We're going to build a lower-body exoskeleton for rehab clinics: a wearable frame with powered hips and knees that gets stroke and spinal patients standing and walking again, on crutches, with a therapist beside them. Most buyers are public hospitals that buy by tender. They score therapy and safety above price, so this is a premium product, but they also want one planned service a year and wear parts that our technician can change on site. Expect 100 a year.

It has to fit patients up to 100 kg and 1.60 to 1.90 m tall, 35 to 42 cm across the hips and 70 to 95 cm round the waist. One therapist should reset it for the next patient in ten minutes, then help them slide across from a wheelchair while the frame waits on an ordinary chair. The frame must carry its own weight to the floor. Keep it to 25 kg, and under 70 cm wide when set for the widest patient, because clinic doors are narrow.

Each powered joint needs 120 N·m at peak. Hips should go from 15° back to 110° forward at 130°/s, and knees from straight to 110° at 180°/s. Run it on 48 V from batteries the staff can swap. Walking takes about 190 W on average, and we promise two hours. If the power fails or someone hits stop, a standing patient must not drop. Hands will be all over this thing, so no finger traps: work to ISO 13854. It's used indoors, in dry rooms.

**Design reasoning**

## What the patient asks of each link

Thigh and shank are each about 0.245 of a person's height, so 1.60 to 1.90 m means 392 to 466 mm from hip to knee, and about the same from knee to ankle. I give the thigh 380 to 500 mm and the shank 370 to 520 mm.

The worst standing load is everything on the ball of one foot. The frame comes out near 29 kg, so that is 129 kg × 9.81 = 1,270 N, about 150 mm ahead of the ankle and 76 mm inboard of the leg tube. The other load case is 120 N·m at any powered joint.

## A drive that stays flat against the leg

The obvious drive is a motor and reducer in line with the joint. At the knee, motor, encoder and brake are 102 mm long. With a 420 mm wide patient and 12 mm pads, the inner face lies 222 mm from the middle. That leaves 350 − 222 − 102 = 26 mm for a 120 N·m reducer, its bearings and the leg link, which is too little.

So the motor stands along the limb and turns a 12 × 2 ball screw. A crank from nut to joint would lose its arm at the ends of travel. With 81 mm of nut travel it can be 46 mm long, and over the hip's 125° it keeps only cos 62.5° = 0.46 of that, or 21 mm. The screw would need 5.7 kN and is rated 4.6 kN. I use cords on pulleys of 30 mm radius instead, whose arm is constant. The housing is 40 mm thick.

All four joints share one cartridge:

- Ratio: 2π × 30 / 2 = 94.
- Torque: 1.6 N·m × 0.87 × 94 = 131 N·m at peak, and 45 N·m continuous from 0.55 N·m.
- Speed: 3,800 rpm / 94 = 242°/s at the motor's limit.
- Screw: 120 / 0.030 = 4.0 kN.
- Cords: two legs share that, 2 kN each, in 2.5 mm HMPE cord of 11 kN.
- Idlers: up to 8 kN each, on two needle bearings of 5.3 kN.

The middle of each cord lies in rounded fairleads on the nut carrier, so its legs pull evenly. One anchor pin slides under an M6 screw that sets 1 kN in each leg and is reached with the drive shut.

Each joint turns on a hardened 25 mm steel pin in two needle bearings. On one leg, 1,270 N standing 76 mm inboard is 97 N·m, or 7.1 kN on bearing centres 13.6 mm apart. With half the load and half the cord pull, the worse bearing carries about 9.7 kN, against a 15 kN static rating.

## Knees that hold without power

Each knee motor has a spring-applied brake of 1.2 N·m, which is 113 N·m at the joint before friction helps. With 1,270 N shared by both legs, the load may pass 178 mm from the knee, which is about 45° of bend for the tallest patient. On one leg it is about 22°. In a deeper crouch the brake slips and the patient sinks, so the therapist must be there. That stays open: holding him takes a stronger brake, and a stronger screw with it.

## Getting in from a wheelchair

Rigidly parallel legs would make the patient climb over one. A powered sideways joint would add two more drives. I put a plain hinge 75 mm below each hip axis: the leg swings 30° out for the transfer, and an 8 mm plunger latches it for walking. Standing on one leg puts up to the same 97 N·m on the hinge, or 97 / 0.030 = 3.2 kN on the plunger, which shears its pin at 64 MPa.

The belly pad opens like a door. Its straps let out from 630 to 1,050 mm of girth.

## Legs that change length

Both limbs are telescopes with pinch clamps, key screws and engraved scales. The thigh tube is 7075 aluminium, 22 mm with a 12 mm bore: 120 N·m / 938 mm³ = 128 MPa, or 228 MPa if the whole standing moment worked out below reaches it.

The lower shank rod has to slide inside the upper tube, so it is only 20 mm across. The standing load bends it with 1,270 × √(150² + 76²) = 214 N·m. On 450 mm³ that is 475 MPa, and about 500 at the keyway. Aluminium 7075 would have no margin left, so the rod is hardened 42CrMo4. The 25 mm aluminium tube above it sees 214 / 0.906 = 236 MPa.

The ankle is unpowered. Two 60 N/mm die springs 40 mm from its pin give 2 × 60 × 40² = 192 N·m/rad, or 3.4 N·m a degree, over ±10°. The foot plate is 7 mm 7075, solid from the ankle box to the ball of the foot and pocketed elsewhere.

## Passing the hip's torque to the back

Each hip drive hangs on a slide in a pelvic bridge and clamps anywhere over 48 mm. Two dowels 45 mm apart carry the torque into the slide: 120 / 0.045 = 2.7 kN each. Ribs lead it from the bridge into the back plate and the electronics case. Two removable packs flank the case.

## Making a hundred a year

The drive housings are eight different halves, 100 of each a year. Eight casting moulds would not pay back, so they are milled from 7075 plate, the inside first, with 3 mm walls. Dowel holes are H7 in one half and 0.03 mm over in its mate, so that the mate can slip over the dowels. With 0.04 mm of position allowed in each half, the worst pair needs 0.08 mm, so the halves must be reamed in pairs.

Motor caps and covers are printed in PETG, in shapes with a flat face to print on. The case is folded 5052 sheet. Pads and straps are cut and sewn.

Motors, screws, bearings, brakes, encoders, springs, plungers, buckles and battery blocks are bought.

## One cable down each leg

The hip servo boards sit in the back case and the knee boards beside the knee drives, so only power, data and the enable line run down each leg, in one braided cable. It arches over the hip, passes a ring on the hip link and loops at the knee. The foot sensor lead is coiled inside the shank tubes to follow their length.

## Building and servicing it

Cartridges are built first, then laid into an inner housing half with idlers and link. The cords are reeved, the outer half closes, and the joint pin goes in. The torso frame takes the finished hip drives, and the legs, built aside with their feet, hang on them. Cables, covers, soft goods, case lid and batteries follow.

The cords are the yearly wear part. With the drive opened, each pulley slips off its hub and dowel, which bares the anchor pins. The dowel returns the angle ring to its zero.

## Check against the brief

None of the changes asked for below is in the model that follows yet. Those against falls and finger traps, and the sums still owed, hold up its release; the mass waits for the buyer.

- **Mass, 25 kg:** missed. Torso 8.8 kg, two legs with hip drives at 9.9 kg each and 0.45 kg of wire make about 29 kg. The frame still stands on its own foot plates. Two hip brakes of 0.37 kg, asked for below, bring it to nearly 30 kg. I see no cheap way to take 5 kg out, so the buyer must say whether 30 kg will do.
- **Width, 700 mm:** met, about 600 mm over the knee cable loops at the widest setting.
- **Height, hips, waist:** met. The hip pads are 336 to 432 mm apart.
- **100 kg patient:** not shown. For a single load the rod's 500 MPa stays under the 750 or so at which 42CrMo4 yields, and the tubes' 236 under 7075's 500. Fatigue at keyways and pin holes, and the foot plate's bending, must be worked out; then to be proof tested.
- **120 N·m:** not shown. The motor's 9 % in hand rests on an assumed efficiency of 0.87, and at 120 / (1.6 × 94) = 0.80 it is gone. A drive must be measured, and given a stronger motor if it falls short.
- **Speed:** met at 48 V, 150°/s at the hip and 200°/s at the knee; to be tested on nearly empty packs.
- **Range:** met. Hips go from 20° back to 135° forward, knees from 0 to 130°. With thighs set under 415 mm the motor caps would collide, so the therapist must move a stop screw, which ends hip flexion at 122°.
- **Two hours on 48 V:** met by calculation with new packs, 480 Wh / 190 W = 2.5 h, or 2.3 h with two hip brakes that draw 11 W each. At 80 % of capacity the latter is 1.8 h, so packs must be retired at 89 % or made larger; how long worn packs last must be tested. The buyer must say if the 190 W covers the knee brakes. Each pack lifts off its dock once its latch is turned.
- **No drop on power loss:** missed, because of the hips. The knees hold a standing patient, though only to about 45° of bend, or 22° on one leg. The hips have no brake, so the trunk can fold forward and the therapist must steady it. Each hip motor must get the knee's brake, which takes 30 mm more length and a larger 24 V supply: four brakes draw 4 × 11 / 24 = 1.8 A, and it gives 1.2 A. That supply, the longer cap and the brake's leads have to be worked out. The longer cap costs short thighs no flexion, because at 122° the end of the knee's cap comes about 145 mm up the hip drive from its axis, and the brake adds to the hip's cap only beyond 236 mm. A stop also shorts the motors' windings, which slows a slipping knee; whether they stay shorted with the power gone, and how fast the knee then sinks, must be tested.
- **Finger traps:** the knee guard leaves 25 mm. Missed at the hip, where the wedge between swing block and housing stays open from below, behind the knee, where the fully bent shank comes within 5 mm of the thigh sleeve's foot and the link's heel meets its stop, and at the ankle, where the lever closes on the lip of its box. Hip, knee and ankle each need a soft gaiter over the gap, tried over the full travel. At full hip flexion the motor caps come within 10 mm of each other, so the hip's stops must end it nearer 110°.
- **Dry rooms:** met, but only there: the motor caps are vented and the bearings are not sealed against water, so it must stay indoors.
- **Ten-minute reset:** fourteen clamp screws, four more that set the heel stops, and the two hip stop screws when a thigh goes under 415 mm; to be tested.
- **Wheelchair transfer:** to be tested with patients.
- **Yearly service:** cord life is to be tested, as is changing cords on site; screw and bearing life must be worked out. The front ankle spring reaches its limit at the last adjuster setting and is a wear part; its adjuster needs less travel. At the shortest shank the foot lead bends on 5 mm, half the usual radius, so a more flexible one must be found.
- **Price:** not costed.

design.py (build123d, millimetres) builds the pieces and their assembly, and ends with product, the parts list, where each made piece names the folder of its shop programs. Its other words: bodies: what moves as one, the first standing still; joins: how the copies of a body hold; joints: a tree, each at 0 in the pose drawn; stops: copies that meet at the end of a range; couples: gears, screws, belts and cables; springs: their two ends; cables: drawn only; order: each copy with the way it comes from, and how far; show: about six seconds of the product at work; yearly: how many are made in a year; spec: the ratings, loads, sizes and flows of such a product; drives: what moves each axis; tools: tool points with their payload; balances: it walks, flies, swims or balances; harnesses: wires and cables with their ends, holds and runs, cut to length; tolerances: datums, sizes and fits that matter, by piece. Part 1 of 4:

FILE: design.py
"""In each link x points outward (on the left leg), y backward and z up the limb."""
import math
from collections import defaultdict
from contextlib import contextmanager
from functools import cache

from build123d import *


# ---- Skeleton and pose
HALF_WIDTH, WIDTH_TRAVEL = 200, 48
THIGH, THIGH_MIN, THIGH_MAX = 415, 380, 500
SHANK, SHANK_MIN, SHANK_MAX = 400, 370, 520
ANKLE_HEIGHT, SWING_DROP, TUBE_Y = 105, 75, 12
LEAN, HIP_TILT, KNEE_TILT, UPRIGHT = 8.5, 18, 7, 10  # the backpack of an upright wearer leans UPRIGHT forward
HIP_RANGE, KNEE_RANGE, SWING_RANGE, ANKLE_RANGE = (-20, 135), (0, 130), (-4, 30), (-10, 10)
POSE = {1: dict(hip=61, swing=11, knee=85), -1: dict(hip=61, swing=21, knee=84)}
ANKLE_REST, ADJUSTER_TURNS = 5, (-6, 6.8)  # toes up, as the adjuster is set; its turns give 1 to 10 degrees

# ---- Drive cartridge, the same in hips and knees; z from the housing's end toward the motor
SCREW_OFFSET, LEAD, PULLEY_R, IDLER_R, CORD_D, CORD_X = 62, 2, 30, 15, 2.5, 13.2
NUT_PER_DEGREE = math.radians(PULLEY_R)  # 94 motor turns to one of the joint
MOTOR_TORQUE, EFFICIENCY, PEAK_TORQUE = 0.55, 0.87, 120  # at peak the screw pulls 4 kN, and each idler carries 8 kN
RATED_TORQUE = int(MOTOR_TORQUE * EFFICIENCY * 360 * NUT_PER_DEGREE / LEAD)
BOX_HALF, BOX_DEEP, BOX_LONG, ROOM_X, CHEEK_X = 20, 36, 187, 17, 14.5
ROOM = (-33, 25, 3, 177)
HIP_END, KNEE_END = -40, 52  # the housing's end, from its pivot
IDLER_Z, IDLER_RIM, IDLER_PIN, GUIDE_Y, FOOT_BLOCK_Z, THREAD_Z = (20, 160), 33, 10, 19, 6.5, 13
CARRIER_LOW, CARRIER_T, NUT_LONG, FAIRLEAD_X, FAIRLEAD_R = 41, 10, 16, 15.4, 3
OVERRUN = 2  # degrees past the range at which link and housing meet; nut and carrier then still have 4 to go
CAN_D, CAN_LONG, CAN_GAP, THRUST_Z, STACK_Z, STACK, LEAD_HOLE_Z, HUB_SCREW_Z, ENCODER_Z = 55, 71, 0.3, (-2, 16), 28, 20, 59, 55, 58
LID_SPIGOT, LID_FLANGE, LID_ANGLES, BRAKE_D, BRAKE_R, BRAKE_ANGLES, BRAKE_LONG = 6, 1.5, (30, 150, 270), 56, 22, (90, 210, 330), 30
CAN_BOLTS, CAN_BOLT_GRIP = [(x, y) for x in (12, -12) for y in (15.4, -15.4)], 5.5
BOX_BOLTS, CAP_BOLTS, FOOT_BOLT = [(30.5, 22), (30.5, 100), (30.5, 166)], [(-30, 138), (30, 138)], (11, 9.8)
HEAD_BOLT, HEAD_PINS = (-22, 181.5), [(-29, 182), (28, 182)]
CHEEK_R, PIN_D, PIN_SEAT, PIN_HEAD, WEB_HALF, WEB_R, LINK_HALF, HUB_D, HUB_HALF, CLOCK_R = 21, 25, 2.5, 5, 5, 33, 14, 37, 13, 24.5
GROOVE, GROOVE_X, EYE_X = 2.7, (6.9, 11.8), (6.9, 11)
RUN_OUT_R, RUN_OUT_ANGLES, RUN_OUT_CUTTER = 6, (-16, 51), 16  # a groove's floor turns into the pulley's notch on this radius, between these normals
RUN_OUT_CENTRE = polar(PULLEY_R - CORD_D / 2 - RUN_OUT_R, RUN_OUT_ANGLES[1])
ANCHOR_R, ANCHOR_D, ANCHOR_SPREAD, CHORD_ANGLE, TAKE_UP, TAKEN_UP = 25.5, 9, 19, 28, (4, 10), 5
CUP_PRESS = 0.03  # interference of a needle bearing's cup
END_PLAY = 0.3  # of a link and its thrust washers in the clevis; the five widths scatter by 0.2 at worst
DOWEL_PLAY, DOWEL_POSITION = 0.03, 0.04  # the dowels stay in one piece, and its mate slips over them
KEY_SPOT_D, KEY_SPOT_OUT = 8, 33.5  # the spot face on the knee link's rim, and its distance from the tensioning screw's head
HIP_ANCHOR, KNEE_ANCHOR, HIP_READER, KNEE_READER, READER_LEAD = 182, 235, 50, 105, 62

# ---- Motor caps
CAP_R, CAP_WALL, COLLAR_Z, COLLAR_TOP, HIP_CAP_TOP, KNEE_CAP_TOP, VENT_PITCH, HIP_OUTLET_Z = 35, 2, 130, 198, 276, 301, 8, 210

# ---- Hip and thigh
HIP_BLOCK_BOLTS, BLOCK_BOLT_X = (44, 76), 10
HIP_BLOCK_HOLLOWS, HIP_BLOCK_EYE = [(151, 116), (143, 137)], 33
HIP_PANEL_BOLTS, KNEE_PANEL_BOLTS, COVER_BOLTS = [(38, -32), (92, -30), (1, 20), (20, 37), (34, 82)], [(-92, 62), (-92, 172)], [(-34, 92), (-34, 172)]
HIP_CLIP, REAR_CLIP, KNEE_CLIP, CHEEK_CLIPS = (38, 80), (92, 60), (-60, 160), [(-23, 44), (4, 43)]
HIP_THROAT, HIP_STOPS = 50, [HIP_TILT - UPRIGHT - end for end in (HIP_RANGE[0] - OVERRUN, HIP_RANGE[1] + OVERRUN)]
GUARD_R, GUARD_X, GUARD_END, SECTOR_R, HOOD_R = 62, 16.5, 216, 57, 36
# For a thigh set under 415 the stop screw is moved from its parking hole to the ears over the throat. The link's beak then meets it at 122 degrees,
# with 3.4 kN in double shear at peak torque, before the knee's cap can reach the hip's
SHORT_STOP, STOP_EAR, STOP_PARKED = polar(40, 83), 15, (91.5, 24)
KNEE_STOP, KNEE_STOP_R = (75, 95), (38, 49)
LUG_Y, LUG_BELOW, BLOCK_HALF, BLOCK_END, TUBE_TOP = (-8, 10), 39, 16, -150, -120
FORK_Y, PIVOT_D, PIVOT_LONG, STOP_R, STOP_SLOT, LATCH_R, LATCH_TRAVEL = (-20, 21), 10, 40, 16, 6.1, 30, 9
BRACKET_BOLTS, BRACKET_T, BLOCK_BACK, CROSS_PIN_Z, RING_Z = [(y, z) for y in (-6, 26) for z in (-123, -136)], 8, 32, -135, -45
BRACKET_PINS = [(6, TUBE_Y, CROSS_PIN_Z), (5, -13.5, -129.5)]
THIGH_TUBE_D, THIGH_TUBE_BORE, THIGH_TUBE_LONG, SLEEVE_D, SLEEVE_Z, CLAMP_Z, THIGH_KEY_Z = 22, 12, 206, 26, (52, 192), (164, 226), 200
KEYWAY, KEYWAY_DEEP, THIGH_KEYWAY = 4.1, 1.3, [THIGH_KEY_Z - long - TUBE_TOP + THIGH_TUBE_LONG for long in (THIGH_MAX, THIGH_MIN)]
TUBE_PLAY, TICK_PITCH, TICK_D, TICK_DEEP = 0.1, 10, 2.5, 0.15
THIGH_TICKS = [CLAMP_Z[1] - long - TUBE_TOP + THIGH_TUBE_LONG for long in range(THIGH_MIN, THIGH_MAX + 1, TICK_PITCH)]
WEB_BOLTS, FOOT_BLOCK, CLAMP_BOLT_Z = [(-9, 56.5), (-9, 69.5), (-9, 189), (-9, 203), (-9, 217), (34, 210.5)], (50, 76), (203, 218)
SERVO, SERVO_HOLES, KNEE_BOARD, BOARD_T, BOARD_BOSS = (32, 88), [(0, 39.5), (0, -39.5)], (-9, 134), 1.6, 4
HATCH_AT, HATCH_BOLTS, HATCH_T = (-9, 107), [(u, v) for u in (-12, 12) for v in (-25, 25)], 1
CUFF_TILT, CUFF_AT, CUFF_BOLTS, CUFF_WIDE, SLIT = 10, (-31, -21, -167), [(u, v) for u in (-13, 5) for v in (-15, 15)], 66, 3.2
CUFF_TAB_R, BINDING_WIDE, BINDING_T = 10, 6, 0.8

# ---- Shank, ankle and foot
SHANK_TUBE_D, ROD_D, ROD_BORE, SHANK_TUBE_Z, ROD_Z, POST_TOP, ROD_PIN_Z = 25, 20, 16, (-264, -44), (22, 295), 76, 46
LINK_END, NECK_HALF, SHANK_PIN_Z = -84, 16, -58
SHANK_CLAMP_Z, SHANK_CLAMP_BOLT_Z, SHANK_KEY_Z, PINCH_Y, SLIP = (-290, -240), (-283, -271), -251, 20.5, 0.05
ROD_KEYWAY = [long + SHANK_KEY_Z - ROD_Z[0] for long in (SHANK_MIN, SHANK_MAX)]
ROD_TICKS = [long + SHANK_CLAMP_Z[0] - ROD_Z[0] for long in range(SHANK_MIN + TICK_PITCH, SHANK_MAX + 1, TICK_PITCH)]
SHIN, SHIN_R, SHIN_BAND_PITCH, SHIN_BAND_WIDE, SHIN_TAB_R = (-99, -8, -145), 71, 92, 58, 24
SHIN_BAR, SHIN_BAR_HALF, SHIN_TRAVEL, SLIDER_HALF, SHIN_BOLTS = (-103, -88), 8, (-6, 50), 16, [(a, z) for a in (-8, 8) for z in (-12, 12)]
SPRING_Y, SPRING_Z, SEAT_T, SEAT_LONG, GUIDE_LONG, SPRING_HOLE, ANKLE_HALF, ANKLE_ROOM = 40, (-82, -6), 4, 13, 30, 11, 16, 12
SPRING_HOLES = [(SPRING_HOLE, 0, y) for y in (SPRING_Y, -SPRING_Y)]
ANKLE_COVER_BOLTS, ANKLE_FLOOR_BOLTS = [(-21, -26), (-21, -76), (60, -30), (62, -72), (40, 25)], [(x, y) for y in (-8, 20, 60) for x in (-9, 6)]
ANKLE_SILL, GREASE_HOLE = -82, (46, -24)
LEVER_WAY, LEAD_TURNS, LEAD_R, AMPLIFIER = ((0, 5, ROD_Z[0]), (0, 14, -12)), 8, 6.8, (6, -50)
FOOT_X, SOLE_T, FILM_T, PLATE_T, PLATE_SKIN, TREAD_T = -76, 5, 1, 7, 1.5, 3
FLUTE_WIDE, TOE_FLUTES = 18, [(-116, -178, -112), (-95, -212, -94), (-74, -220, -112), (-53, -212, -132), (-32, -182, -144)]  # x, from y, to y
REAR_POCKETS = [(-17, 1, -30, 13), (-42, -21, 23, 54), (-11, 11, 23, 62)]  # across from the foot's middle, then along
PLATE_TOP = SOLE_T + FILM_T + PLATE_T - ANKLE_HEIGHT
FLAP_X, FLAP_BOLT_Y, HEEL_Y, HEEL_BOLTS, HEEL_SLOT, HEAD_SUNK = 20, (-58, -18), 20, [(-16, 38), (16, 38)], (10, 32, 5), 0.2
HEEL_SINK = 2.24 * 4 + 2 * HEAD_SUNK  # ISO 10642 M4
BINDING_BOLTS = [(FOOT_X + x, y) for x, y in HEEL_BOLTS + [(s * (FLAP_X + 8), y) for s in (1, -1) for y in FLAP_BOLT_Y]]

# ---- Torso
PLATE_Y, BACK_T, BACK_TOP, CASE_HALF, CASE_Z, CASE_T, POST_LONG = 152, 4, 566, 97, (122, 517), 2, 60
CASE_Y = PLATE_Y + BACK_T
FLOOR_Y = CASE_Y + CASE_T
LID_Y = FLOOR_Y + POST_LONG
BRIDGE_HALF, BRIDGE_Z, BRIDGE_HIGH, BRIDGE_T, SLIDE_HIGH, SLIDE_T, SLIDE_BOLT_X = 150, 70, 80, 24, 56, 18, (18, 82)
BRIDGE_BOLT_Z = (BRIDGE_Z - 34, BRIDGE_Z + 34)
RIB_X, RIB_WIDE, RIB_DEEP, RIB_Z, RIB_BOLT_Z = 84, 20, (15, 7), (28, 305), (130, 150, 225, 295)
SLIDE_END, SLIDE_END_BOLTS, SLIDE_PINS, SLIDE_PIN_DEEP = HALF_WIDTH - BOX_HALF + 2, (-13, 0, 13), (-22.5, 22.5), 12
SIDE_D, SIDE_WALL, SIDE_X, SIDE_Z, SIDE_LEAN, SIDE_R, SIDE_BOLT_Z = 16, 2, 128, (26, 364, 488), 30, 80, 476
SIDE_Y = PLATE_Y - SIDE_D / 2
TRAY_BOLTS = [(RIB_X, z) for z in (*RIB_BOLT_Z, SIDE_BOLT_Z)]
SIDE_BOLTS = [(SIDE_X, z) for z in BRIDGE_BOLT_Z] + TRAY_BOLTS[-1:]
HANDLE_AT, HANDLE_SPAN, HANDLE_HIGH = (80, 51), 112, 49
HANDLE_BOLTS = [(HANDLE_AT[0] + s * HANDLE_SPAN / 2, HANDLE_AT[1]) for s in (1, -1)]
POSTS, TOP_BOLTS = [(x, z) for x in (-24, 24) for z in (136, 486)], [(-60, 498), (60, 498)]
MAIN, MAIN_Z, MAIN_HOLES, HIP_BOARD, STANDOFF = (160, 120), 378, [(x, y) for x in (-74, 0, 74) for y in (-54, 54)], (34, 222), 8
RESISTOR_Z, RESISTOR_HOLES, RESISTOR_FOOT, RESISTOR_TAG = 299, [(19.85, 10.7), (-19.85, -10.7)], 2.5, (35, 8)
PACK, PACK_AT, PACK_SEAM, RAIL_Z, RAIL_BOLT_Z = (64, 72, 310), (97.5, 153, 207), 68, (310, 490), (325, 400, 475)
PACK_Y = PACK_AT[1] + PACK[1] / 2
DOCK_Z, LEG_PORT, HIP_PORT, LATCH_X, LATCH_T = 196, (176, 140), (202, 150), 84, 5.3
STOP_X, SWITCH_X, SOCKET_X, CONTROLLER, CONTROLLER_AT = 0, -42, 42, (60, 130, 24), (48, 385)
CONTROL_DEEP = (26, 24, 18)
FOAM_T, PAD_T, BELLY_Z, STRAP_WIDE, HOOK_TAPE = 15, 12, (244, 190, 136, 82), 38, (80, 1)
BRIDGE_TOP, HANGER_BOLT, ANCHOR_BOLT, ANCHOR_X = BRIDGE_Z + BRIDGE_HIGH / 2, (54, 545), (140, CASE_Y + BRIDGE_T / 2), 168

# Sheet pieces: (thickness, run), where a run is straights and (inner radius, angle) bends in turn.
TRAY = (2, [58, (2, 90), 2 * CASE_HALF - 8, (2, 90), 58])
CASE_TOP = (2, [23, (2, 90), 56])
CASE_LID = (1.2, [CASE_Z[1] - CASE_Z[0] - 3.2, (2, 90), 57])
HOLSTER = (1.5, [90, (2, 90), CONTROLLER[2] - 4, (2, 90), 18])
HEEL_PLATE = (3, [54, (4, 90), 28])
PAD_CORE = (PAD_T - 2, [20, (30, 55), 40, (30, 35), 150, (30, 35), 40, (30, 55), 20])
LEFT_LINER = (4, [60, (96, 33), 110, (100, -33), 158])
RIGHT_LINER = (4, [36, (26, 48), 140, (120, -56), 50, (70, -52), 38])
CHEST_STRAP = (2, [30, (3, -48), 210])
THIGH_SHELL = (4, [46, (42, 90), 40])
THIGH_LINER = (6, [7, (58, 180), 54, (31, 90), 46, (36, 90), 40])
THIGH_BAND = (4, [6, (46, 55), 49, (65, 180), 56, (38, 50), 12])
SHIN_SHELL = (1.5, [6, (SHIN_R - 1.5, 116), 6])
SHIN_PAD = (12, [12, (SHIN_R - 13.5, 124), 12])
SHIN_BAND = (4, [4, (SHIN_R, 180), 4, (24, 90), 2 * SHIN_R - 43, (24, 90), 4, (SHIN_R + 5, 122), 30])
FLAP = (TREAD_T, [16, (7, 98), 80, (32, 68), 6])
BRAKED = (TRAY, CASE_TOP, CASE_LID, HOLSTER, HEEL_PLATE)
RATCHET = (2, [14, (35, 160), 14])

PITCH = {2: 0.4, 3: 0.5, 4: 0.7, 5: 0.8, 6: 1, 8: 1.25}
CLEAR = {3: 3.4, 4: 4.5, 5: 5.5, 6: 6.6, 8: 9}
HEAD = {3: 5.5, 4: 7, 5: 8.5, 6: 10, 8: 13}
CUT, KEEP = Mode.SUBTRACT, Mode.INTERSECT
X, Y, Z = Vector(1, 0, 0), Vector(0, 1, 0), Vector(0, 0, 1)


# ================================================================ sketches and features
def polar(r, angle):
    return r * math.cos(math.radians(angle)), r * math.sin(math.radians(angle))


def swung(point, angle):
    """A point of a sketch, turned about the origin."""
    c, s = polar(1, angle)
    return point[0] * c - point[1] * s, point[0] * s + point[1] * c


def outline(*corners):
    """A face through corners (u, v) or (u, v, radius)."""
    points, ends, edges = [Vector(c[0], c[1]) for c in corners], [], []
    for k, (corner, here) in enumerate(zip(corners, points)):
        back, on = (points[k - 1] - here).normalized(), (points[(k + 1) % len(points)] - here).normalized()
        r, half = sum(corner[2:]), math.radians(back.get_angle(on)) / 2
        ends.append((here + back * (r / math.tan(half)), here + on * (r / math.tan(half))))
        if r:
            edges.append(Edge.make_three_point_arc(ends[k][0], here + (back + on).normalized() * (r / math.sin(half) - r), ends[k][1]))
    edges += [Edge.make_line(ends[k - 1][1], end[0]) for k, end in enumerate(ends) if (ends[k - 1][1] - end[0]).length > 1e-6]
    face = Face(Wire.combine(edges, 1e-5)[0])
    return face if face.normal_at().Z > 0 else -face


def patch(u0, u1, v0, v1, r=0):
    return outline((u0, v0, r), (u1, v0, r), (u1, v1, r), (u0, v1, r))


def disc(d, u=0, v=0):
    return Face(Wire.make_circle(d / 2, Plane((u, v, 0))))


def arc_slot(r, a, b, wide):
    """A slot with round ends along a circle about the origin, from angle a up to b."""
    def spot(angle, out, on=0):
        return Vector(*swung((r + out * wide / 2, on * wide / 2), angle))

    mid = (a + b) / 2
    arcs = [((a, 1), (mid, 1), (b, 1)), ((b, 1), (b, 0, 1), (b, -1)), ((b, -1), (mid, -1), (a, -1)), ((a, -1), (a, 0, -1), (a, 1))]
    return Face(Wire([Edge.make_three_point_arc(*[spot(*p) for p in arc]) for arc in arcs]))


def hexagon(flats):
    return outline(*[polar(flats / math.sqrt(3), a) for a in range(0, 360, 60)])


def coved(sketch, r):
    """The sketch with a radius in each sharp inside corner."""
    face = sketch.faces()[0]
    hollow = [v for v in face.vertices() if sum(face.is_inside(Vector(v) + Vector(*polar(0.05, a))) for a in range(5, 360, 10)) > 18]
    return face.fillet_2d(r, hollow)


def nose(a, b, r):
    """The corner between a and b, counter-clockwise, whose radius r is centred on the origin."""
    first = math.degrees(math.atan2(a[1], a[0]) + math.acos(r / math.hypot(*a)))
    span = (math.degrees(math.atan2(b[1], b[0]) - math.acos(r / math.hypot(*b))) - first) % 360
    return (*polar(r / math.cos(math.radians(span / 2)), first + span / 2), r)


def prism(axis, sketch, a, b, mode=Mode.ADD):
    """Extrudes a sketch from a to b along x (drawn in y, z), y (in x, z) or z (in x, y)."""
    plane, way = {"x": (Plane.YZ, X), "y": (Plane.XZ, Y), "z": (Plane.XY, Z)}[axis]
    extrude([f.moved(Pos(way * min(a, b)) * plane.location) for f in sketch.faces()], amount=abs(b - a), dir=way, mode=mode)


def spin(*profile, mode=Mode.ADD):
    """Revolves corners (diameter, z) or (diameter, z, radius) about z."""
    revolve(outline(*[(p[0] / 2, *p[1:]) for p in profile]).moved(Plane.XZ.location), Axis.Z, mode=mode)


def bore(at, way, d, depth, mode=CUT):
    add(Solid.make_cylinder(d / 2, depth, Plane(at, z_dir=way)), mode=mode)


def tap(at, way, d, depth):
    """A blind thread, with its drilled hole running on."""
    bore(at, way, d, depth)
    bore(at, way, round(d - PITCH[d], 1), depth + 2 * PITCH[d])


def counterbore(at, way, d, sunk, depth):
    bore(at, way, CLEAR[d], depth)
    bore(at, way, HEAD[d] + 0.5, sunk)


def countersink(at, way, d, depth):
    bore(at, way, CLEAR[d], depth)
    add(Solid.make_cone(1.12 * d, d / 2, 0.62 * d, Plane(at, z_dir=way)), mode=CUT)


def bevel(part, axis, size, ends=(0, -1)):
    """Chamfers the outline of the part's end faces along an axis."""
    levels = part.faces().filter_by(axis).group_by(axis)
    chamfer([e for k in ends for f in levels[k] for e in f.outer_wire().edges()], size)


def sleeve(outer, inner, long, edge=0):
    with BuildPart() as part:
        spin((inner, 0), (outer, 0), (outer, long), (inner, long))
        if edge:
            bevel(part, Axis.Z, edge)
    return part.part


def blank(sketch, thick, holes=()):
    """A flat piece with holes (d, u, v)."""
    with BuildPart() as part:
        prism("z", sketch, 0, thick)
        for d, u, v in holes:
            bore((u, v, 0), Z, d, thick)
    return part.part


def stations(sheet):
    """For each straight and bend of a sheet piece: where it starts in the flat, its length, its frame, and the bend."""
    thick, run = sheet
    s, frame, out = 0, Location(), []
    for item in run:
        bend = item if isinstance(item, tuple) else None
        long = math.radians(abs(item[1])) * (item[0] + thick / 2) if bend else item
        out.append((s, long, frame, bend))
        s, frame = s + long, frame * (rolled(thick, *bend) if bend else Pos(long, 0, 0))
    return out


def rolled(thick, r, angle):
    centre = r + thick if angle > 0 else -r
    return Pos(0, 0, centre) * Rot(0, -angle, 0) * Pos(0, 0, -centre)


def along(sheet, k, part=0.0):
    """The distance in the flat to that part of item k of the run."""
    start, long = stations(sheet)[k][:2]
    return start + part * long


def frame_on(sheet, k, part=0.0):
    """The frame on the underside at that part of item k of the run."""
    _, long, frame, bend = stations(sheet)[k]
    return frame * (rolled(sheet[0], bend[0], bend[1] * part) if bend else Pos(long * part, 0, 0))


def fold(sheet, flat):
    """Adds a sheet piece: the flat pattern, folded along its x. A positive angle folds up."""
    thick, parts = sheet[0], []
    for k, (start, long, frame, bend) in enumerate(stations(sheet)):
        if not bend:
            parts += [Solid.extrude(f, Z * thick).moved(frame * Pos(-start, 0, 0)) for f in (flat & patch(start, start + long, -999, 999)).faces()]
            continue
        rows = []
        for i in range(7):
            s = start + long * i / 6
            cuts = [e.bounding_box() for e in (flat & patch(s, s + 1, -999, 999)).edges()]
            rows.append(sorted((round(c.min.Y, 7), round(c.max.Y, 7)) for c in cuts if c.max.X < s + 1e-5))
        for spans in zip(*rows):
            ribs = [patch(*span, 0, thick).moved(frame_on(sheet, k, i / 6) * Plane.YZ.location) for i, span in enumerate(spans)]
            centre = frame * Pos(0, 0, bend[0] + thick if bend[1] > 0 else -bend[0])
            even = len(set(spans)) == 1
            parts.append(Solid.revolve(ribs[0], abs(bend[1]), Axis(centre.position, Y * -bend[1])) if even else Solid.make_loft([r.outer_wire() for r in ribs]))
    add(parts[0].fuse(*parts[1:], tol=1e-4).solids())


def folded(sheet, flat, holes=()):
    """A sheet piece with holes (d, item of the run, part of it, y)."""
    with BuildPart() as part:
        fold(sheet, flat)
        if holes:
            add([Solid.make_cylinder(d / 2, sheet[0] + 1, Plane(frame_on(sheet, k, share) * Pos(0, y, -0.5))) for d, k, share, y in holes], mode=CUT)
    return part.part


def laid_on(sheet, thick):
    """The sheet piece that lies on top of another all along."""
    return thick, [(item[0] + (sheet[0] if item[1] < 0 else -thick), item[1]) if isinstance(item, tuple) else item for item in sheet[1]]


def strip(sheet, wide, r=0):
    return patch(0, along(sheet, -1, 1), -wide / 2, wide / 2, r)


def other_hand(piece, about=Plane.YZ):
    with BuildPart() as part:
        add(piece)
        mirror(about=about, mode=Mode.REPLACE)
    return part.part


# ================================================================ drive cartridge
def make_motor_can():
    """Holds the bonded 50 mm stator, and clamps the 7200 pair (30 H7) onto the head block. It is screwed from below, and comes off with its stator."""
    seat, floor = THRUST_Z[1], THRUST_Z[1] + 3
    with BuildPart() as can:
        spin((31, CAN_GAP), (47, CAN_GAP), (47, 12), (CAN_D, floor), (CAN_D, CAN_LONG), (51, CAN_LONG), (50.05, CAN_LONG - 0.5), (50.05, STACK_Z),
             (47, STACK_Z), (47, floor), (24, floor), (24, seat), (30, seat), (30, CAN_GAP + 0.5))
        for x, y in CAN_BOLTS:
            tap((x, y, CAN_GAP), Z, 4, 11.5)
        bore((0, 20, LEAD_HOLE_Z), Y, 13, 10)
        bore((0, -20, HUB_SCREW_Z), -Y, 5, 10)  # the key's way to the rotor hub, above the winding
        for a in LID_ANGLES:
            bore((*polar(22, a), CAN_LONG - LID_SPIGOT / 2), polar(1, a), CLEAR[3], 8)
    return can.part


def make_motor_lid():
    top = LID_SPIGOT + LID_FLANGE
    with BuildPart() as lid:
        spin((10, 0), (49, 0), (49.95, 0.5), (49.95, LID_SPIGOT), (CAN_D, LID_SPIGOT), (CAN_D, top), (10, top))
        for a in BRAKE_ANGLES:
            bore((*polar(BRAKE_R, a), 0), Z, 3, top)
        for a in LID_ANGLES:
            tap((*polar(25, a), LID_SPIGOT / 2), polar(-1, a), 3, 7)
    return lid.part


def make_rotor_hub():
    top = ENCODER_Z - STACK_Z
    with BuildPart() as hub:
        spin((8, -3), (29, -3), (29, 0), (25.96, 0), (25.96, STACK - 0.5), (25, STACK), (20, STACK), (20, top), (8, top))
        bore((0, 0, HUB_SCREW_Z - STACK_Z), -Y, 4, 11)
    return hub.part


def make_nut_carrier():
    """Takes the ball nut's M18 x 1 nose. The middle of each cord lies in both fairleads, one round the nut and one round the horn, so its two legs share the pull evenly."""
    r = FAIRLEAD_R + 0.2
    with BuildPart() as carrier:
        prism("z", outline((-16.5, -9, 2), (-6, -12.5, 3), (6, -12.5, 3), (16.5, -9, 2), (16.5, 10, 4), (6, 24.5, 4), (-6, 24.5, 4), (-16.5, 10, 4)), 0, CARRIER_T)
        prism("z", arc_slot(11, 50, 130, 2.6), -3, 0)
        with BuildPart(mode=Mode.PRIVATE) as fairlead:
            spin((0, 0), (2 * (r + FAIRLEAD_R), 0), (2 * (r + FAIRLEAD_R), CARRIER_T), (0, CARRIER_T))
            spin((2 * r, 0, FAIRLEAD_R), (20, 0), (20, CARRIER_T), (2 * r, CARRIER_T, FAIRLEAD_R), mode=CUT)
        with PolarLocations(FAIRLEAD_X, 2):
            add(fairlead.part, mode=CUT)
        for d, y in ((18, 0), (8, GUIDE_Y)):
            bore((0, y, 0), Z, d, CARRIER_T)
    return carrier.part


def make_guide_bush():
    return sleeve(8.04, 6.1, CARRIER_T, 0.3)


def make_guide_rod():
    return sleeve(5.96, 0, BOX_LONG - ROOM[2], 0.5)


def make_end_block():
    """Carries the guide rod, and the HK0606 needle bearing in which the screw's end is free to slide."""
    high = THREAD_Z - FOOT_BLOCK_Z
    with BuildPart() as block:
        prism("z", outline((-9.5, -9, 6), (9.5, -9, 6), (9.5, 6, 3.5), (16.95, 6, 1), (16.95, 24.9, 1), (-16.95, 24.9, 1), (-16.95, 6, 1), (-9.5, 6, 3.5)), 0, high)
        bore((0, 0, 0), Z, 10 - CUP_PRESS, high)
        bore((0, GUIDE_Y, 0), Z, 6, high)
        for s in (1, -1):
            tap((s * 16.95, FOOT_BOLT[0], FOOT_BOLT[1] - FOOT_BLOCK_Z), X * -s, 3, 6.5)
    return block.part


def make_head_block():
    """Carries the motor can. Two cross pins pass the screw's thrust to the housing, so the cartridge lifts out with its motor whole."""
    high, half = BOX_LONG - ROOM[3], ROOM_X - SLIP
    with BuildPart() as block:
        prism("z", patch(-half, half, -BOX_DEEP, BOX_DEEP, 1), 0, high)
        for d, y, deep in ((24, 0, high), (30, 0, -THRUST_Z[0]), (6, GUIDE_Y, high)):
            bore((0, y, high), -Z, d, deep)
        for x, y in CAN_BOLTS:
            counterbore((x, y, 0), Z, 4, high - CAN_BOLT_GRIP, high)
        for y, z in HEAD_PINS:
            bore((-half, y, z - ROOM[3]), X, 6, 2 * half)
        for s in (1, -1):
            tap((s * half, HEAD_BOLT[0], HEAD_BOLT[1] - ROOM[3]), X * -s, 3, 6.5)
    return block.part


def cord_groove(rim, root, z):
    """The corners of a round-bottomed groove."""
    r = CORD_D / 2
    return (rim, z - GROOVE / 2), (root, z - GROOVE / 2, r), (root, z + GROOVE / 2, r), (rim, z + GROOVE / 2)


def spool(*half):
    """Revolves a profile that is the same on both sides of z = 0."""
    spin(*half, *[(d, -z, *r) for d, z, *r in half[::-1]])


def make_idler():
    """Two sheaves on HK1010 needle bearings of 5.3 kN each. The flanges run 0.5 from the housing's floor or the head block, which keeps the cord in."""
    with BuildPart() as idler:
        spool((13, 5.5), (17.5, 5.5), (17.5, 10.8), (IDLER_RIM, 10.8), *cord_groove(IDLER_RIM, 2 * IDLER_R - CORD_D, CORD_X), (IDLER_RIM, 15.8), (17.5, 15.8), (17.5, 16.8),
              (14 - CUP_PRESS, 16.8), (14 - CUP_PRESS, 6.6), (IDLER_PIN + 0.5, 6.6))
    return idler.part


def make_pulley():
    """Slips dry on the link's hub and its clocking dowel, and the thrust washer keeps it there; the two anchor pins stand in its notch.
    Both ends of each groove are rounded into the notch, so a cord passes no edge on its way to its pin.
    To change the cords it is lifted off with its code ring, which bares the pins' ends, and the dowel brings the ring back to its zero."""
    root, rim, seat = 2 * PULLEY_R - CORD_D, 2 * PULLEY_R + 4, HUB_D + SLIP
    with BuildPart() as pulley:
        spin((seat, WEB_HALF + 0.5), (seat + 1, WEB_HALF), (rim, WEB_HALF), *[p for x in GROOVE_X for p in cord_groove(rim, root, x)], (rim, LINK_HALF), (52.2, LINK_HALF), (52.2, HUB_HALF), (seat, HUB_HALF))
        prism("z", outline(polar(40, -52), (*polar(20.4, -27), 4), (20.4, 0), (*polar(20.4, 27), 4), polar(40, 52), (60, 0)), WEB_HALF, LINK_HALF, CUT)
        run_out = Pos(*RUN_OUT_CENTRE) * arc_slot(RUN_OUT_R + RUN_OUT_CUTTER / 2, *RUN_OUT_ANGLES, RUN_OUT_CUTTER)
        for x in GROOVE_X:
            prism("z", Sketch([run_out, run_out.mirror(Plane.XZ)]), x - GROOVE / 2, x + GROOVE / 2, CUT)
        bore((-CLOCK_R, 0, 0), Z, 4, LINK_HALF)
    return pulley.part


def make_anchor_pin():
    """A cord's spliced eyes lie in a pair of its grooves; the tensioning screw's dog point stands in the middle one."""
    d, end = ANCHOR_D - 0.04, HUB_HALF - 0.1
    with BuildPart() as pin:
        spool((ANCHOR_D - 1, 2.1), (d, 2.1), *[p for x in EYE_X for p in cord_groove(d, 6, x)], (d, end), (0, end))
    return pin.part


def make_thrust_washer():
    return sleeve(HUB_D + 2.5, PIN_D + 0.2, CHEEK_X - HUB_HALF - END_PLAY / 2)


def make_joint_pin():
    """Hardened and ground, as the race of two HK2512 needle bearings."""
    long, d = BOX_HALF + CHEEK_X + PIN_SEAT, PIN_D - 0.01
    with BuildPart() as pin:
        spin((5, -PIN_HEAD), (26, -PIN_HEAD), (32, -2), (32, 0), (d - 0.6, 0), (d - 0.6, 1.1), (d, 1.1), (d, long - 0.4), (d - 0.8, long), (20, long), (20, 5.5), (5, 1))
    return pin.part


def make_ball_screw():
    """12 x 2, with a 6 h6 floating journal, a 15 mm collar under the fixed one with its M10 x 1, and a flatted 8 mm drive end."""
    shoulder = BOX_LONG + THRUST_Z[0]
    with BuildPart() as screw:
        spin((0, 6), (5.4, 6), (6, 6.3), (6, THREAD_Z + 1), (12, THREAD_Z + 1), (12, shoulder - 4), (15, shoulder - 4), (15, shoulder), (10, shoulder), (10, shoulder + 27), (8, shoulder + 27), (8, 272), (0, 272))
        prism("z", patch(-4, 4, -5, -3.5), 238, 272, CUT)
    return screw.part


def make_ball_nut():
    with BuildPart() as nut:
        spin((12, 1), (18, 1), (18, CARRIER_T), (20, CARRIER_T), (20, CARRIER_T + NUT_LONG), (12, CARRIER_T + NUT_LONG))
    return nut.part


def make_stator():
    with BuildPart() as stator:
        spin((35, 0), (37, 0), (37, -4, 1), (45, -4, 1), (45, 0), (50, 0), (50, STACK), (45, STACK), (45, STACK + 4, 1), (37, STACK + 4, 1), (37, STACK), (35, STACK))
        prism("z", patch(-4, 4, 19, 21.5), STACK + 2, LEAD_HOLE_Z - STACK_Z - 0.5)
    return stator.part


def make_brake_body():
    with BuildPart() as body:
        spin((16, 0), (BRAKE_D, 0), (BRAKE_D, 3), (40, 3), (40, 8), (BRAKE_D, 8), (BRAKE_D, BRAKE_LONG), (16, BRAKE_LONG))
        prism("z", patch(-4, 4, 27.2, 31), 9, 16)  # the coil's solder tags
        for a in BRAKE_ANGLES:
            bore((*polar(BRAKE_R, a), 0), Z, 6, BRAKE_LONG, Mode.ADD)
            bore((*polar(BRAKE_R, a), 0), Z, 3.2, BRAKE_LONG)
    return body.part


def flatted_hub(d, long):
    return blank(disc(d) - (disc(8) & patch(-5, 5, -3.5, 5)), long)


# ================================================================ drive housings
def cartridge_features(hand, place, corner, hollows):
    """The room, seats and screw holes of one half; place takes the cartridge's (y, z) to the housing's. The thick wall is hollowed between its screws."""
    def area(y0, y1, z0, z1, r=0, first=0):
        return outline((*place(y0, z0), first or r), *[(*place(y, z), r) for y, z in ((y1, z0), (y1, z1), (y0, z1))])

    face, inward, play = hand * BOX_HALF, X * -hand, DOWEL_PLAY if hand > 0 else 0
    prism("x", area(*ROOM[:3], BOX_LONG, 3.5, corner) + [area(0, -ROOM[0], *span, 6.5) for span in hollows], 0, hand * ROOM_X, CUT)
    prism("x", area(-BOX_DEEP - 1, BOX_DEEP + 1, ROOM[3] - 0.1, BOX_LONG + 1), 0, hand * ROOM_X, CUT)  # the head block
    for z in IDLER_Z:
        bore((face, *place(-IDLER_R, z)), inward, IDLER_PIN + play, BOX_HALF)
    for y, z in HEAD_PINS:
        bore((face, *place(y, z)), inward, 6 + play, BOX_HALF)
    for y, z in BOX_BOLTS:
        if hand > 0:
            counterbore((face, *place(y, z)), inward, 4, 4.5, BOX_HALF)
        else:
            tap((0, *place(y, z)), -X, 4, 11)
    bore((face, *place(*CAP_BOLTS[0])), inward, 3, BOX_HALF - ROOM_X)
    tap((face, *place(*CAP_BOLTS[1])), inward, 3, 6)
    for y, z in (FOOT_BOLT, HEAD_BOLT):
        countersink((face, *place(y, z)), inward, 3, BOX_HALF - ROOM_X)


def pivot_features(hand, reader):
    """The joint pin's seat, and the pocket of the angle reader."""
    bore((0, 0, 0), X * hand, PIN_D, CHEEK_X + PIN_SEAT if hand > 0 else BOX_HALF)
    if hand > 0:
        countersink((BOX_HALF, 0, 0), -X, 5, 4)
    else:
        prism("x", patch(16.5, 69, -5.5, 5.5, 3.5).rotate(Axis.Z, reader), 0, -ROOM_X, CUT)


def in_hip(y, z):
    return SCREW_OFFSET + y, HIP_END + z


def in_knee(y, z):
    return -SCREW_OFFSET - y, KNEE_END + z


def hip_outline(top, inset=0):
    front, back = SCREW_OFFSET - BOX_DEEP + inset, SCREW_OFFSET + BOX_DEEP - inset
    throat, chin = (front, HIP_THROAT - inset / 2), (28 + inset / 2, HIP_END + inset)
    return outline((back, top), (front, top), (*throat, 12), nose(throat, chin, CHEEK_R - inset), (*chin, 20), (back, HIP_END + inset, 10 - inset))


def on_throat(along_it, turn=0):
    """A point of the flank that runs from the hip's nose up to its throat."""
    throat = Vector(SCREW_OFFSET - BOX_DEEP, HIP_THROAT)
    return swung((CHEEK_R, -along_it), math.degrees(math.atan2(throat.Y, throat.X) + math.acos(CHEEK_R / throat.length)) + turn)


@cache
def hip_half(hand):
    """The link's neck meets the chin in extension, and its beak meets the throat in flexion. A hood shuts in pulley, cords and anchors from throat to chin,
    and only the link's smooth web comes out between the two hoods. The guard cheek closes the nip at the chin from the side; its edge lies at 55 degrees and more to the neck, and pushes a finger off."""
    chin, brow, jaw = [swung((LUG_Y[1], z), HIP_STOPS[0]) for z in (-70, 0)], tuple(Vector(SHORT_STOP) + polar(STOP_EAR / 2 - 1, 130))[:2], (40, HIP_END)
    with BuildPart() as half:
        prism("x", coved(hip_outline(HIP_END + BOX_LONG) + disc(STOP_EAR, *SHORT_STOP), 3.2), 0, hand * BOX_HALF)
        bevel(half, Axis.X, 1.5, [-(hand > 0)])
        prism("x", outline(SHORT_STOP, brow, nose(brow, jaw, HOOD_R), jaw), 0, hand * GUARD_X)
        swept = outline((-60, -60), *chin, on_throat(0), on_throat(41), (0, 60), (-60, 60))
        prism("x", swept + patch(0, 8.5, 16, 40), 0, hand * (WEB_HALF + 0.5), CUT)
        prism("x", swept - coved(patch(0, 80, -50, 42) - swept + disc(2 * HOOD_R), 1.6), 0, hand * CHEEK_X, CUT)
        prism("x", disc(2 * WEB_R + 1) + outline((20, -20), (42, -20), (42, 45), (32, 45), (8.5, 16)), 0, hand * CHEEK_X, CUT)
        cartridge_features(hand, in_hip, IDLER_RIM / 2 + 1, [(29, 56), (144, 160)])
        pivot_features(hand, HIP_READER)
        for z in HIP_BLOCK_BOLTS:
            bore((hand * BLOCK_BOLT_X, SCREW_OFFSET + BOX_DEEP, z), -Y, 6, BOX_DEEP - ROOM[1])
        for y, z in HIP_PANEL_BOLTS if hand > 0 else (HIP_CLIP, REAR_CLIP):
            tap((hand * BOX_HALF, y, z), X * -hand, 3, 6)
        for at in (SHORT_STOP, STOP_PARKED):
            bore((0, *at), X * hand, CLEAR[5] if hand > 0 else 5, BOX_HALF)
        if hand < 0:
            bore((-BOX_HALF, *polar(READER_LEAD, HIP_READER)), X, 10.5, 3)
    return half.part


KEY_HOLE = (0, *swung((TUBE_Y, THIGH_KEY_Z), -KNEE_TILT))


@cache
def knee_half(hand):
    """The bridge across the clevis is the knee's stop at both ends. The guard ends 25 short of the straight knee's neck, as ISO 13854 asks for fingers."""
    front, back, top = -SCREW_OFFSET - BOX_DEEP, BOX_DEEP - SCREW_OFFSET, KNEE_END + BOX_LONG
    brow, hollow, shoulder = (front, KNEE_END), (14, 47), KNEE_END + COLLAR_Z - 4
    web = [(*hollow, 4), (30, 45, 4), (47, 186, 10), (67, 194, 8), (69, 217, 6), (9, 228, 6), (-6, shoulder, 8), (back, shoulder, 3.5)] if hand < 0 else [(*hollow, 10), (back, 62, 6)]
    guard = (disc(2 * GUARD_R) & outline((0, 0), (-90, 40), polar(120, GUARD_END))) + outline((-84, 44), (-74, 32, 8), polar(GUARD_R, 172), polar(GUARD_R - 3, GUARD_END), polar(WEB_R + 1.4, 265), (0, 0))
    guard += disc(2 * WEB_R + 3) + outline((0, 0), polar(WEB_R + 1.4, 45), (12, 43))  # over the pulley and its anchors
    bridge = outline(*[polar(r, KNEE_STOP[0]) for r in KNEE_STOP_R], *[polar(r, KNEE_STOP[1]) for r in KNEE_STOP_R[::-1]])
    with BuildPart() as half:
        prism("x", outline((back, top), (front, top), (*brow, 5), nose(brow, hollow, CHEEK_R), *web), 0, hand * BOX_HALF)
        bevel(half, Axis.X, 1.5, [-(hand > 0)])
        prism("x", guard, 0, hand * GUARD_X)  # the kneecap guard
        clevis = disc(2 * GUARD_R - 6) + outline((-58, 0), (-58, 66), (back, 66), (back, top), (90, top), (90, -70), (0, -70))
        prism("x", clevis - bridge, 0, hand * CHEEK_X, CUT)
        cartridge_features(hand, in_knee, 3.5, [(29, 93), (107, 132), (144, 160)])
        pivot_features(hand, KNEE_READER)
        if hand > 0:
            for y, z in (*KNEE_PANEL_BOLTS, *COVER_BOLTS, KNEE_CLIP, *CHEEK_CLIPS):
                tap((BOX_HALF, y, z), -X, 3, 6)
        else:
            for p in WEB_BOLTS:
                countersink((-BOX_HALF, *swung(p, -KNEE_TILT)), X, 5, 6)
            bore(KEY_HOLE, -X, 6, BOX_HALF)
            prism("x", Pos(*HATCH_AT) * patch(-7, 7, -5, 21, 4), -CHEEK_X, -BOX_HALF, CUT)
            for u, v in HATCH_BOLTS:
                bore((-BOX_HALF, HATCH_AT[0] + u, HATCH_AT[1] + v), X, 3, BOX_HALF - CHEEK_X)
            for u, v in SERVO_HOLES:
                at = (-BOX_HALF, KNEE_BOARD[0] + u, KNEE_BOARD[1] + v)
                bore((-CHEEK_X, *at[1:]), X, 6, BOARD_BOSS, Mode.ADD)
                bore(at, X, 3, BOX_HALF)
    return half.part


def make_web_hatch():
    """Closes the inspection window under the knee's servo board."""
    return blank(patch(-16, 16, -29, 29, 4), HATCH_T, [(CLEAR[3], *p) for p in HATCH_BOLTS])


def make_hip_panel():
    return blank(hip_outline(HIP_END + COLLAR_Z - 1, 2), 1, [(15, 0, 0), (CLEAR[5], *STOP_PARKED), *[(CLEAR[3], *p) for p in HIP_PANEL_BOLTS]])


def make_knee_panel():
    top = KNEE_END + COLLAR_Z - 1
    return blank(outline((-96, top), (-96, 54, 4), (-62, 34, 8), (-28, 62, 8), (-28, top)), 1, [(CLEAR[3], *p) for p in (*KNEE_PANEL_BOLTS, *COVER_BOLTS, KNEE_CLIP)])


@cache
def cap_half(top, crown, front, duct_z):
    """Half of a vented motor cap: barrel, cone, collar, the block in front and the wire duct behind."""
    d, w = 2 * CAP_R, CAP_WALL
    with BuildPart() as cap:
        prism("z", patch(-BOX_HALF - w, BOX_HALF + w, -BOX_DEEP - w - 0.3, BOX_DEEP + w + 0.3, 3), COLLAR_Z, COLLAR_TOP)
        bevel(cap, Axis.Z, 2.5, [-1])
        spin((0, 146), (40, 146), (d, COLLAR_TOP - 4, 60), (d - 1, top, crown), (0, top))
        prism("x", outline((-30, COLLAR_Z), (-front, COLLAR_Z, 3), (-front, COLLAR_TOP + 2, 5), (-30, COLLAR_TOP + 10)), -13, 13)
        prism("x", outline((28, duct_z), (46, duct_z), (46, 256, 8), (28, 262)), -8, 8)
        spin((0, 147), (40 - 2 * w, 147), (d - 2 * w, COLLAR_TOP - 4, 60), (d - 1 - 2 * w, top - w, crown - w), (0, top - w), mode=CUT)
        prism("z", patch(-BOX_HALF, BOX_HALF, -BOX_DEEP - 0.3, BOX_DEEP + 0.3), COLLAR_Z, COLLAR_TOP - 5, CUT)
        prism("x", patch(w - front, -28, COLLAR_Z + w, COLLAR_TOP, 3), -11, 11, CUT)
        prism("x", outline((26, duct_z + w), (44, duct_z + w), (44, 254, 7), (26, 260)), -6, 6, CUT)
        if duct_z > COLLAR_Z:
            bore((0, 40, HIP_OUTLET_Z), Y, 9, 8)
        else:
            prism("z", patch(-6, 6, 30, 44), COLLAR_Z, COLLAR_Z + w, CUT)
        vents = []
        for z in range(172, top - crown - 12, VENT_PITCH):
            spread = min(21, 8 + (z - 172) / 2)
            for a, b in [(-spread, spread)] + [(33, 66), (-76, -33)] * (z > COLLAR_TOP + 10):
                vents.append(Solid.extrude(Pos(0, 0, z) * outline(polar(20, a), polar(45, a), polar(45, b), polar(20, b)), Z * 3))
        for z in (z + VENT_PITCH, z + 1.8 * VENT_PITCH) if duct_z == COLLAR_Z else ():  # blind slots under the knee's dome
            vents.append(Solid.extrude(Pos(0, 0, z) * arc_slot(CAP_R + 1, -12, 12, 4.4), Z * 3))
        add(vents, mode=CUT)
        for y, z in CAP_BOLTS:
            bore((0, y, z), X, CLEAR[3], 30)
        split(bisect_by=Plane.YZ)
    return cap.part


def make_hip_cap_left_half():
    return cap_half(HIP_CAP_TOP, 10, 42, COLLAR_TOP + 2)


def make_knee_cap_left_half():
    return cap_half(KNEE_CAP_TOP, 24, 46, COLLAR_Z)


@cache
def make_left_driver_cover():
    """Arches over the knee's servo board, between the housing and the thigh sleeve."""
    back, low, high, seat = BOX_DEEP - SCREW_OFFSET + 0.4, 78, KNEE_END + COLLAR_Z - 2.5, BOX_HALF + 1
    with BuildPart() as cover:
        prism("z", outline((seat, -40), (seat + 2, -40), (seat + 2, -29.5), (32, -26, 8), (32, 12, 16), (13.5, 20.5), (13.5, 8), (-8, 8), (-8, back), (seat, back)), low, high)
        prism("z", outline((seat, -27.5), (30, -24.5, 6), (30, 10.5, 14), (13, 18.4), (10, 18.4), (10, 12), (-9, 12), (-9, -27.5)), low + 2, high - 1.5, CUT)
        prism("z", patch(-9, 14, -27, 30), high - 2, high, CUT)  # the motor's wires come in here
        prism("z", patch(-15, 29, -17, -3, 6), low, low + 2, CUT)  # and the leg cable here
        for y, z in COVER_BOLTS:
            bore((seat, y, z), X, CLEAR[3], 2)
    return cover.part


# ================================================================ thigh
def on_chord(anchor, along_it, out=0):
    """A point of the chord on which the tensioner's pin slides; the cord tightens as along_it grows."""
    return swung((ANCHOR_R + out, along_it), anchor - CHORD_ANGLE)


def anchor_pins(anchor):
    """The sliding pin, for the cord that winds counter-clockwise, and the fixed one for the other."""
    return on_chord(anchor, TAKEN_UP), polar(ANCHOR_R, anchor + ANCHOR_SPREAD)


def tensioner(anchor):
    """The head of the tensioning screw, and the way out for its key."""
    tip = TAKEN_UP - (ANCHOR_D - 1) / 2
    head = Vector(0, *on_chord(anchor, tip - 16))
    return head, (head - (0, *on_chord(anchor, tip))).normalized()


def link_head(anchor, relief):
    """The hub with its needle bearings' bore, pockets for the two pulleys, the anchors, and the tensioner, which is reached with the joint bent and the drive shut"""
    r, cup, (head, out) = ANCHOR_D / 2 + SLIP, 32 - CUP_PRESS, tensioner(anchor)
    for s in (1, -1):
        prism("x", relief - disc(HUB_D), s * WEB_HALF, s * LINK_HALF, CUT)
        bore((s * HUB_HALF, 0, 0), X * s, HUB_D + 1, 2)
        add(Solid.make_cone(cup / 2 + 0.5, cup / 2 - 0.5, 1, Plane((s * HUB_HALF, 0, 0), z_dir=X * -s)), mode=CUT)
    for d, at in ((cup, (0, 0)), (ANCHOR_D, anchor_pins(anchor)[1]), (4, polar(-CLOCK_R, anchor))):
        bore((-LINK_HALF, *at), X, d, 2 * LINK_HALF)
    prism("x", outline(*[(*on_chord(anchor, end + a * r, b * r), ANCHOR_D / 2) for end, a in zip(TAKE_UP, (-1, 1)) for b in (a, -a)]), -WEB_HALF, WEB_HALF, CUT)
    bore(head, -out, 6, 18)
    bore(head, out, CLEAR[6], 45)

@cache
def make_left_hip_link():
    """Its lug has the abduction pivot, the slot whose ends stop the swing, and the hardened bush in which the latch holds the leg for walking."""
    end, beak = -SWING_DROP - LUG_BELOW, (on_throat(15, -HIP_STOPS[1]), (*on_throat(39, -HIP_STOPS[1]), 1), (-37, -28, 8))
    neck = outline(*beak, (-20, -39, 3.2), (-20, -55, 4), (LUG_Y[0], -55, 4), (LUG_Y[0], end, 4), (LUG_Y[1], end, 4), (LUG_Y[1], -31.7, 3.2), (16, -28.7), (0, 0))
    with BuildPart() as link:
        prism("x", coved(disc(2 * WEB_R) + neck, 1.6), -LINK_HALF, LINK_HALF)
        link_head(HIP_ANCHOR, disc(2 * HOOD_R + 2))
        tap((0, -20, RING_Z), Y, 5, 11)
        for d, r in ((PIVOT_D, 0), (12, LATCH_R)):
            bore((0, LUG_Y[0], -SWING_DROP - r), Y, d, LUG_Y[1] - LUG_Y[0])
        prism("y", Pos(0, -SWING_DROP) * arc_slot(STOP_R, SWING_RANGE[0] - 90, SWING_RANGE[1] - 90, STOP_SLOT), *LUG_Y, CUT)
    return link.part


@cache
def make_left_swing_block():
    """The fork of the abduction hinge."""
    floor, top, (front, back) = -SWING_DROP - math.ceil(math.hypot(LINK_HALF, LUG_BELOW)), 11 - SWING_DROP, FORK_Y
    with BuildPart() as block:
        prism("x", outline((front, top, 4), (front, -140, 6), (-4, BLOCK_END, 6), (BLOCK_BACK, BLOCK_END, 6), (BLOCK_BACK, TUBE_TOP + 2, 6), (back, TUBE_TOP + 10, 6.5), (back, top, 4)), -BLOCK_HALF, BLOCK_HALF)
        bevel(block, Axis.X, 2)
        prism("x", patch(LUG_Y[0] - SLIP, LUG_Y[1] + SLIP, floor, 0, 3.2), -BLOCK_HALF, BLOCK_HALF, CUT)
        for d, r in ((PIVOT_D, 0), (6, STOP_R)):
            bore((0, front, -SWING_DROP - r), Y, d, back - front)
        bore((0, front, -SWING_DROP - LATCH_R), Y, 12, -front)
        bore((0, TUBE_Y, BLOCK_END), Z, THIGH_TUBE_D, TUBE_TOP - BLOCK_END)
        for d, y, z in BRACKET_PINS:
            bore((-BLOCK_HALF, y, z), X, d, 2 * BLOCK_HALF)
        for y, z in BRACKET_BOLTS:
            tap((-BLOCK_HALF, y, z), X, 5, 11)
    return block.part


def scale_tube(size, inner, long, ticks, keyway):
    """A telescope's inner tube. The ticks are short, shallow and round-bottomed, so they start no crack; the ends of the blind keyway are the stops, and the bore's mouth is flared."""
    outer = size - TUBE_PLAY
    spin((inner, 0), (outer - 1, 0), (outer, 0.5), (outer, long - 0.5), (outer - 1, long), (inner + 2, long), (inner, long - 2))
    add([Solid.make_cylinder(TICK_D / 2, 8, Plane(((outer + TICK_D) / 2 - TICK_DEEP, -4, z), z_dir=Y)) for z in ticks], mode=CUT)
    prism("x", patch(-KEYWAY / 2, KEYWAY / 2, keyway[0] - KEYWAY / 2, keyway[1] + KEYWAY / 2, KEYWAY / 2), KEYWAY_DEEP - size / 2, -size, CUT)


def make_thigh_tube():
    with BuildPart() as tube:
        scale_tube(THIGH_TUBE_D, THIGH_TUBE_BORE, THIGH_TUBE_LONG, THIGH_TICKS, THIGH_KEYWAY)
        bore((-12, 0, CROSS_PIN_Z - TUBE_TOP + THIGH_TUBE_LONG), X, 6, 24)
    return tube.part


def sleeve_block(tail=()):
    """The section round the thigh sleeve, with the flange that is screwed to the knee housing's web."""
    w = CHEEK_X
    return outline((-w, -16, 1), (-4.5, -16, 2), (-4.5, TUBE_Y - w - 0.5, 3.5), (w, TUBE_Y - w - 0.5, 4), *(tail or [(w, TUBE_Y + w + 0.5, 12), (-w, TUBE_Y + w + 0.5, 3)]))


def pinch(y0, y1, half, bolt_y, bolt_zs, span):
    """The slit of a clamp, and its M5 screws."""
    prism("y", patch(-SLIT / 2, SLIT / 2, *span, SLIT / 2), y0, y1, CUT)
    for z in bolt_zs:
        bore((0, bolt_y, z), X, CLEAR[5], half)
        bore((0, bolt_y, z), -X, 5, half)


@cache
def make_left_sleeve_foot():
    with BuildPart() as block:
        prism("z", sleeve_block(), *FOOT_BLOCK)
        bevel(block, Axis.Z, 0.5)
        bore((0, TUBE_Y, SLEEVE_Z[0]), Z, SLEEVE_D + SLIP, 30)
        bore((0, TUBE_Y, FOOT_BLOCK[0]), Z, 12, 3)
        for y, z in WEB_BOLTS[:2]:
            bore((-CHEEK_X, y, z), X, 5, 10)
    return block.part


@cache
def make_left_thigh_clamp():
    w, jaws = CHEEK_X, (SLEEVE_Z[1] + 2, CLAMP_Z[1])
    with BuildPart() as clamp:
        prism("z", sleeve_block([(w, 40, 2), (-w, 40, 2)]), *jaws)
        bevel(clamp, Axis.Z, 0.5, [-1])
        prism("z", sleeve_block(), KNEE_END + COLLAR_Z, jaws[0])
        prism("z", outline((-w, TUBE_Y - w - 0.5, 3), (w, TUBE_Y - w - 0.5, 12), (w, TUBE_Y + w + 0.5, 12), (-w, TUBE_Y + w + 0.5, 3)), CLAMP_Z[0], jaws[0])
        bore((0, TUBE_Y, CLAMP_Z[0]), Z, THIGH_TUBE_D, CLAMP_Z[1] - CLAMP_Z[0])
        bore((0, TUBE_Y, CLAMP_Z[0]), Z, SLEEVE_D + SLIP, SLEEVE_Z[1] - CLAMP_Z[0])
        pinch(TUBE_Y, 41, w, 28, CLAMP_BOLT_Z, (SLEEVE_Z[1], jaws[1] + SLIT))
        bore((-w, TUBE_Y, THIGH_KEY_Z), X, 6.2, 6)
        for y, z in WEB_BOLTS[2:]:
            bore((-w, y, z), X, 5, w)
    return clamp.part


def make_thigh_sleeve():
    return sleeve(SLEEVE_D, THIGH_TUBE_D, SLEEVE_Z[1] - SLEEVE_Z[0], 0.4)


CUFF_SEAT = Pos(*CUFF_AT) * Rot(0, -CUFF_TILT, 0) * Plane((0, 0, 0), x_dir=-Y, z_dir=-X).location


@cache
def make_left_cuff_bracket():
    """Stands the thigh cuff off the swing block. The 650 N that the hip can put on the cuff twist it with 31 N m, which is 1.2 kN on each of its two dowels,
    and pry it with 62 N m, which is 0.9 kN on each screw of a pair"""
    seat, root, clear = Plane(CUFF_SEAT), -BLOCK_HALF - BRACKET_T, -BOX_HALF - 0.5
    low, high = sorted((seat.from_local_coords((0, v)) for v in (-21, 21)), key=lambda p: p.Z)
    with BuildPart() as bracket:
        prism("y", outline((-BLOCK_HALF, TUBE_TOP + 3, 1), (root, TUBE_TOP + 3, 1), (root, BLOCK_END + 6, 3.2), (high.X, high.Z, 2), (low.X, low.Z, 2), (clear, low.Z + 1, 2), (clear, BLOCK_END + 1, 6.5), (-BLOCK_HALF, BLOCK_END + 6, 2)), -32, BLOCK_BACK)
        prism("y", patch(-40, 0, -200, BLOCK_END + 8.5), 4, BLOCK_BACK, CUT)
        for d, y, z in [*BRACKET_PINS, *[(CLEAR[5], *p) for p in BRACKET_BOLTS]]:
            bore((root, y, z), X, d, BRACKET_T)
        for k, at in enumerate(sorted(map(seat.from_local_coords, CUFF_BOLTS), key=lambda p: p.Z)):
            if k < 2:
                bore(at, -seat.z_dir, 5, 16)
            else:
                tap(at, -seat.z_dir, 5, 9)
    return bracket.part


def make_thigh_shell():
    """Lies on the front of the thigh and is open behind it; 130 MPa under the cuff's load."""
    return folded(THIGH_SHELL, strip(THIGH_SHELL, CUFF_WIDE - 4, 12), [(CLEAR[5], 0, 0.5 + u / THIGH_SHELL[1][0], v) for u, v in CUFF_BOLTS])


def make_thigh_liner():
    """Runs on round the back of the thigh. The cuffs pass each other with round thighs of 450 girth at the narrowest hip width, and of 600 at the widest;
    a fuller thigh lets the band out backward."""
    return folded(THIGH_LINER, strip(THIGH_LINER, CUFF_WIDE, 6))


def lap_tape(band, k):
    """The hook tape inside a band's lap, from straight k of its run to its pull tab."""
    thick, run = laid_on(band, HOOK_TAPE[1])
    return thick, [*run[k:-1], 2]


def bound_edge(band):
    """The binding that lies on the outside of a band."""
    return BINDING_T, [(item[0] + band[0], item[1]) if isinstance(item, tuple) else item for item in band[1]]


THIGH_TAPE, THIGH_BINDING, SHIN_TAPE, SHIN_BINDING = lap_tape(THIGH_BAND, -3), bound_edge(THIGH_BAND), lap_tape(SHIN_BAND, -3), bound_edge(SHIN_BAND)


def band_pattern(sheet, wide, r, inset=0):
    """A band's flat pattern, rounded at its tab."""
    end, half = along(sheet, -1, 1) - inset, wide / 2 - inset
    return outline((-inset, -half), (end, -half, r - inset), (end, half, r - inset), (-inset, half))


def binding(sheet, wide, r):
    return folded(sheet, band_pattern(sheet, wide, r) - band_pattern(sheet, wide, r, BINDING_WIDE))


def make_thigh_band():
    return folded(THIGH_BAND, band_pattern(THIGH_BAND, CUFF_WIDE, CUFF_TAB_R))


def make_thigh_binding():
    return binding(THIGH_BINDING, CUFF_WIDE, CUFF_TAB_R)


def make_thigh_hook_tape():
    return folded(THIGH_TAPE, strip(THIGH_TAPE, 50))
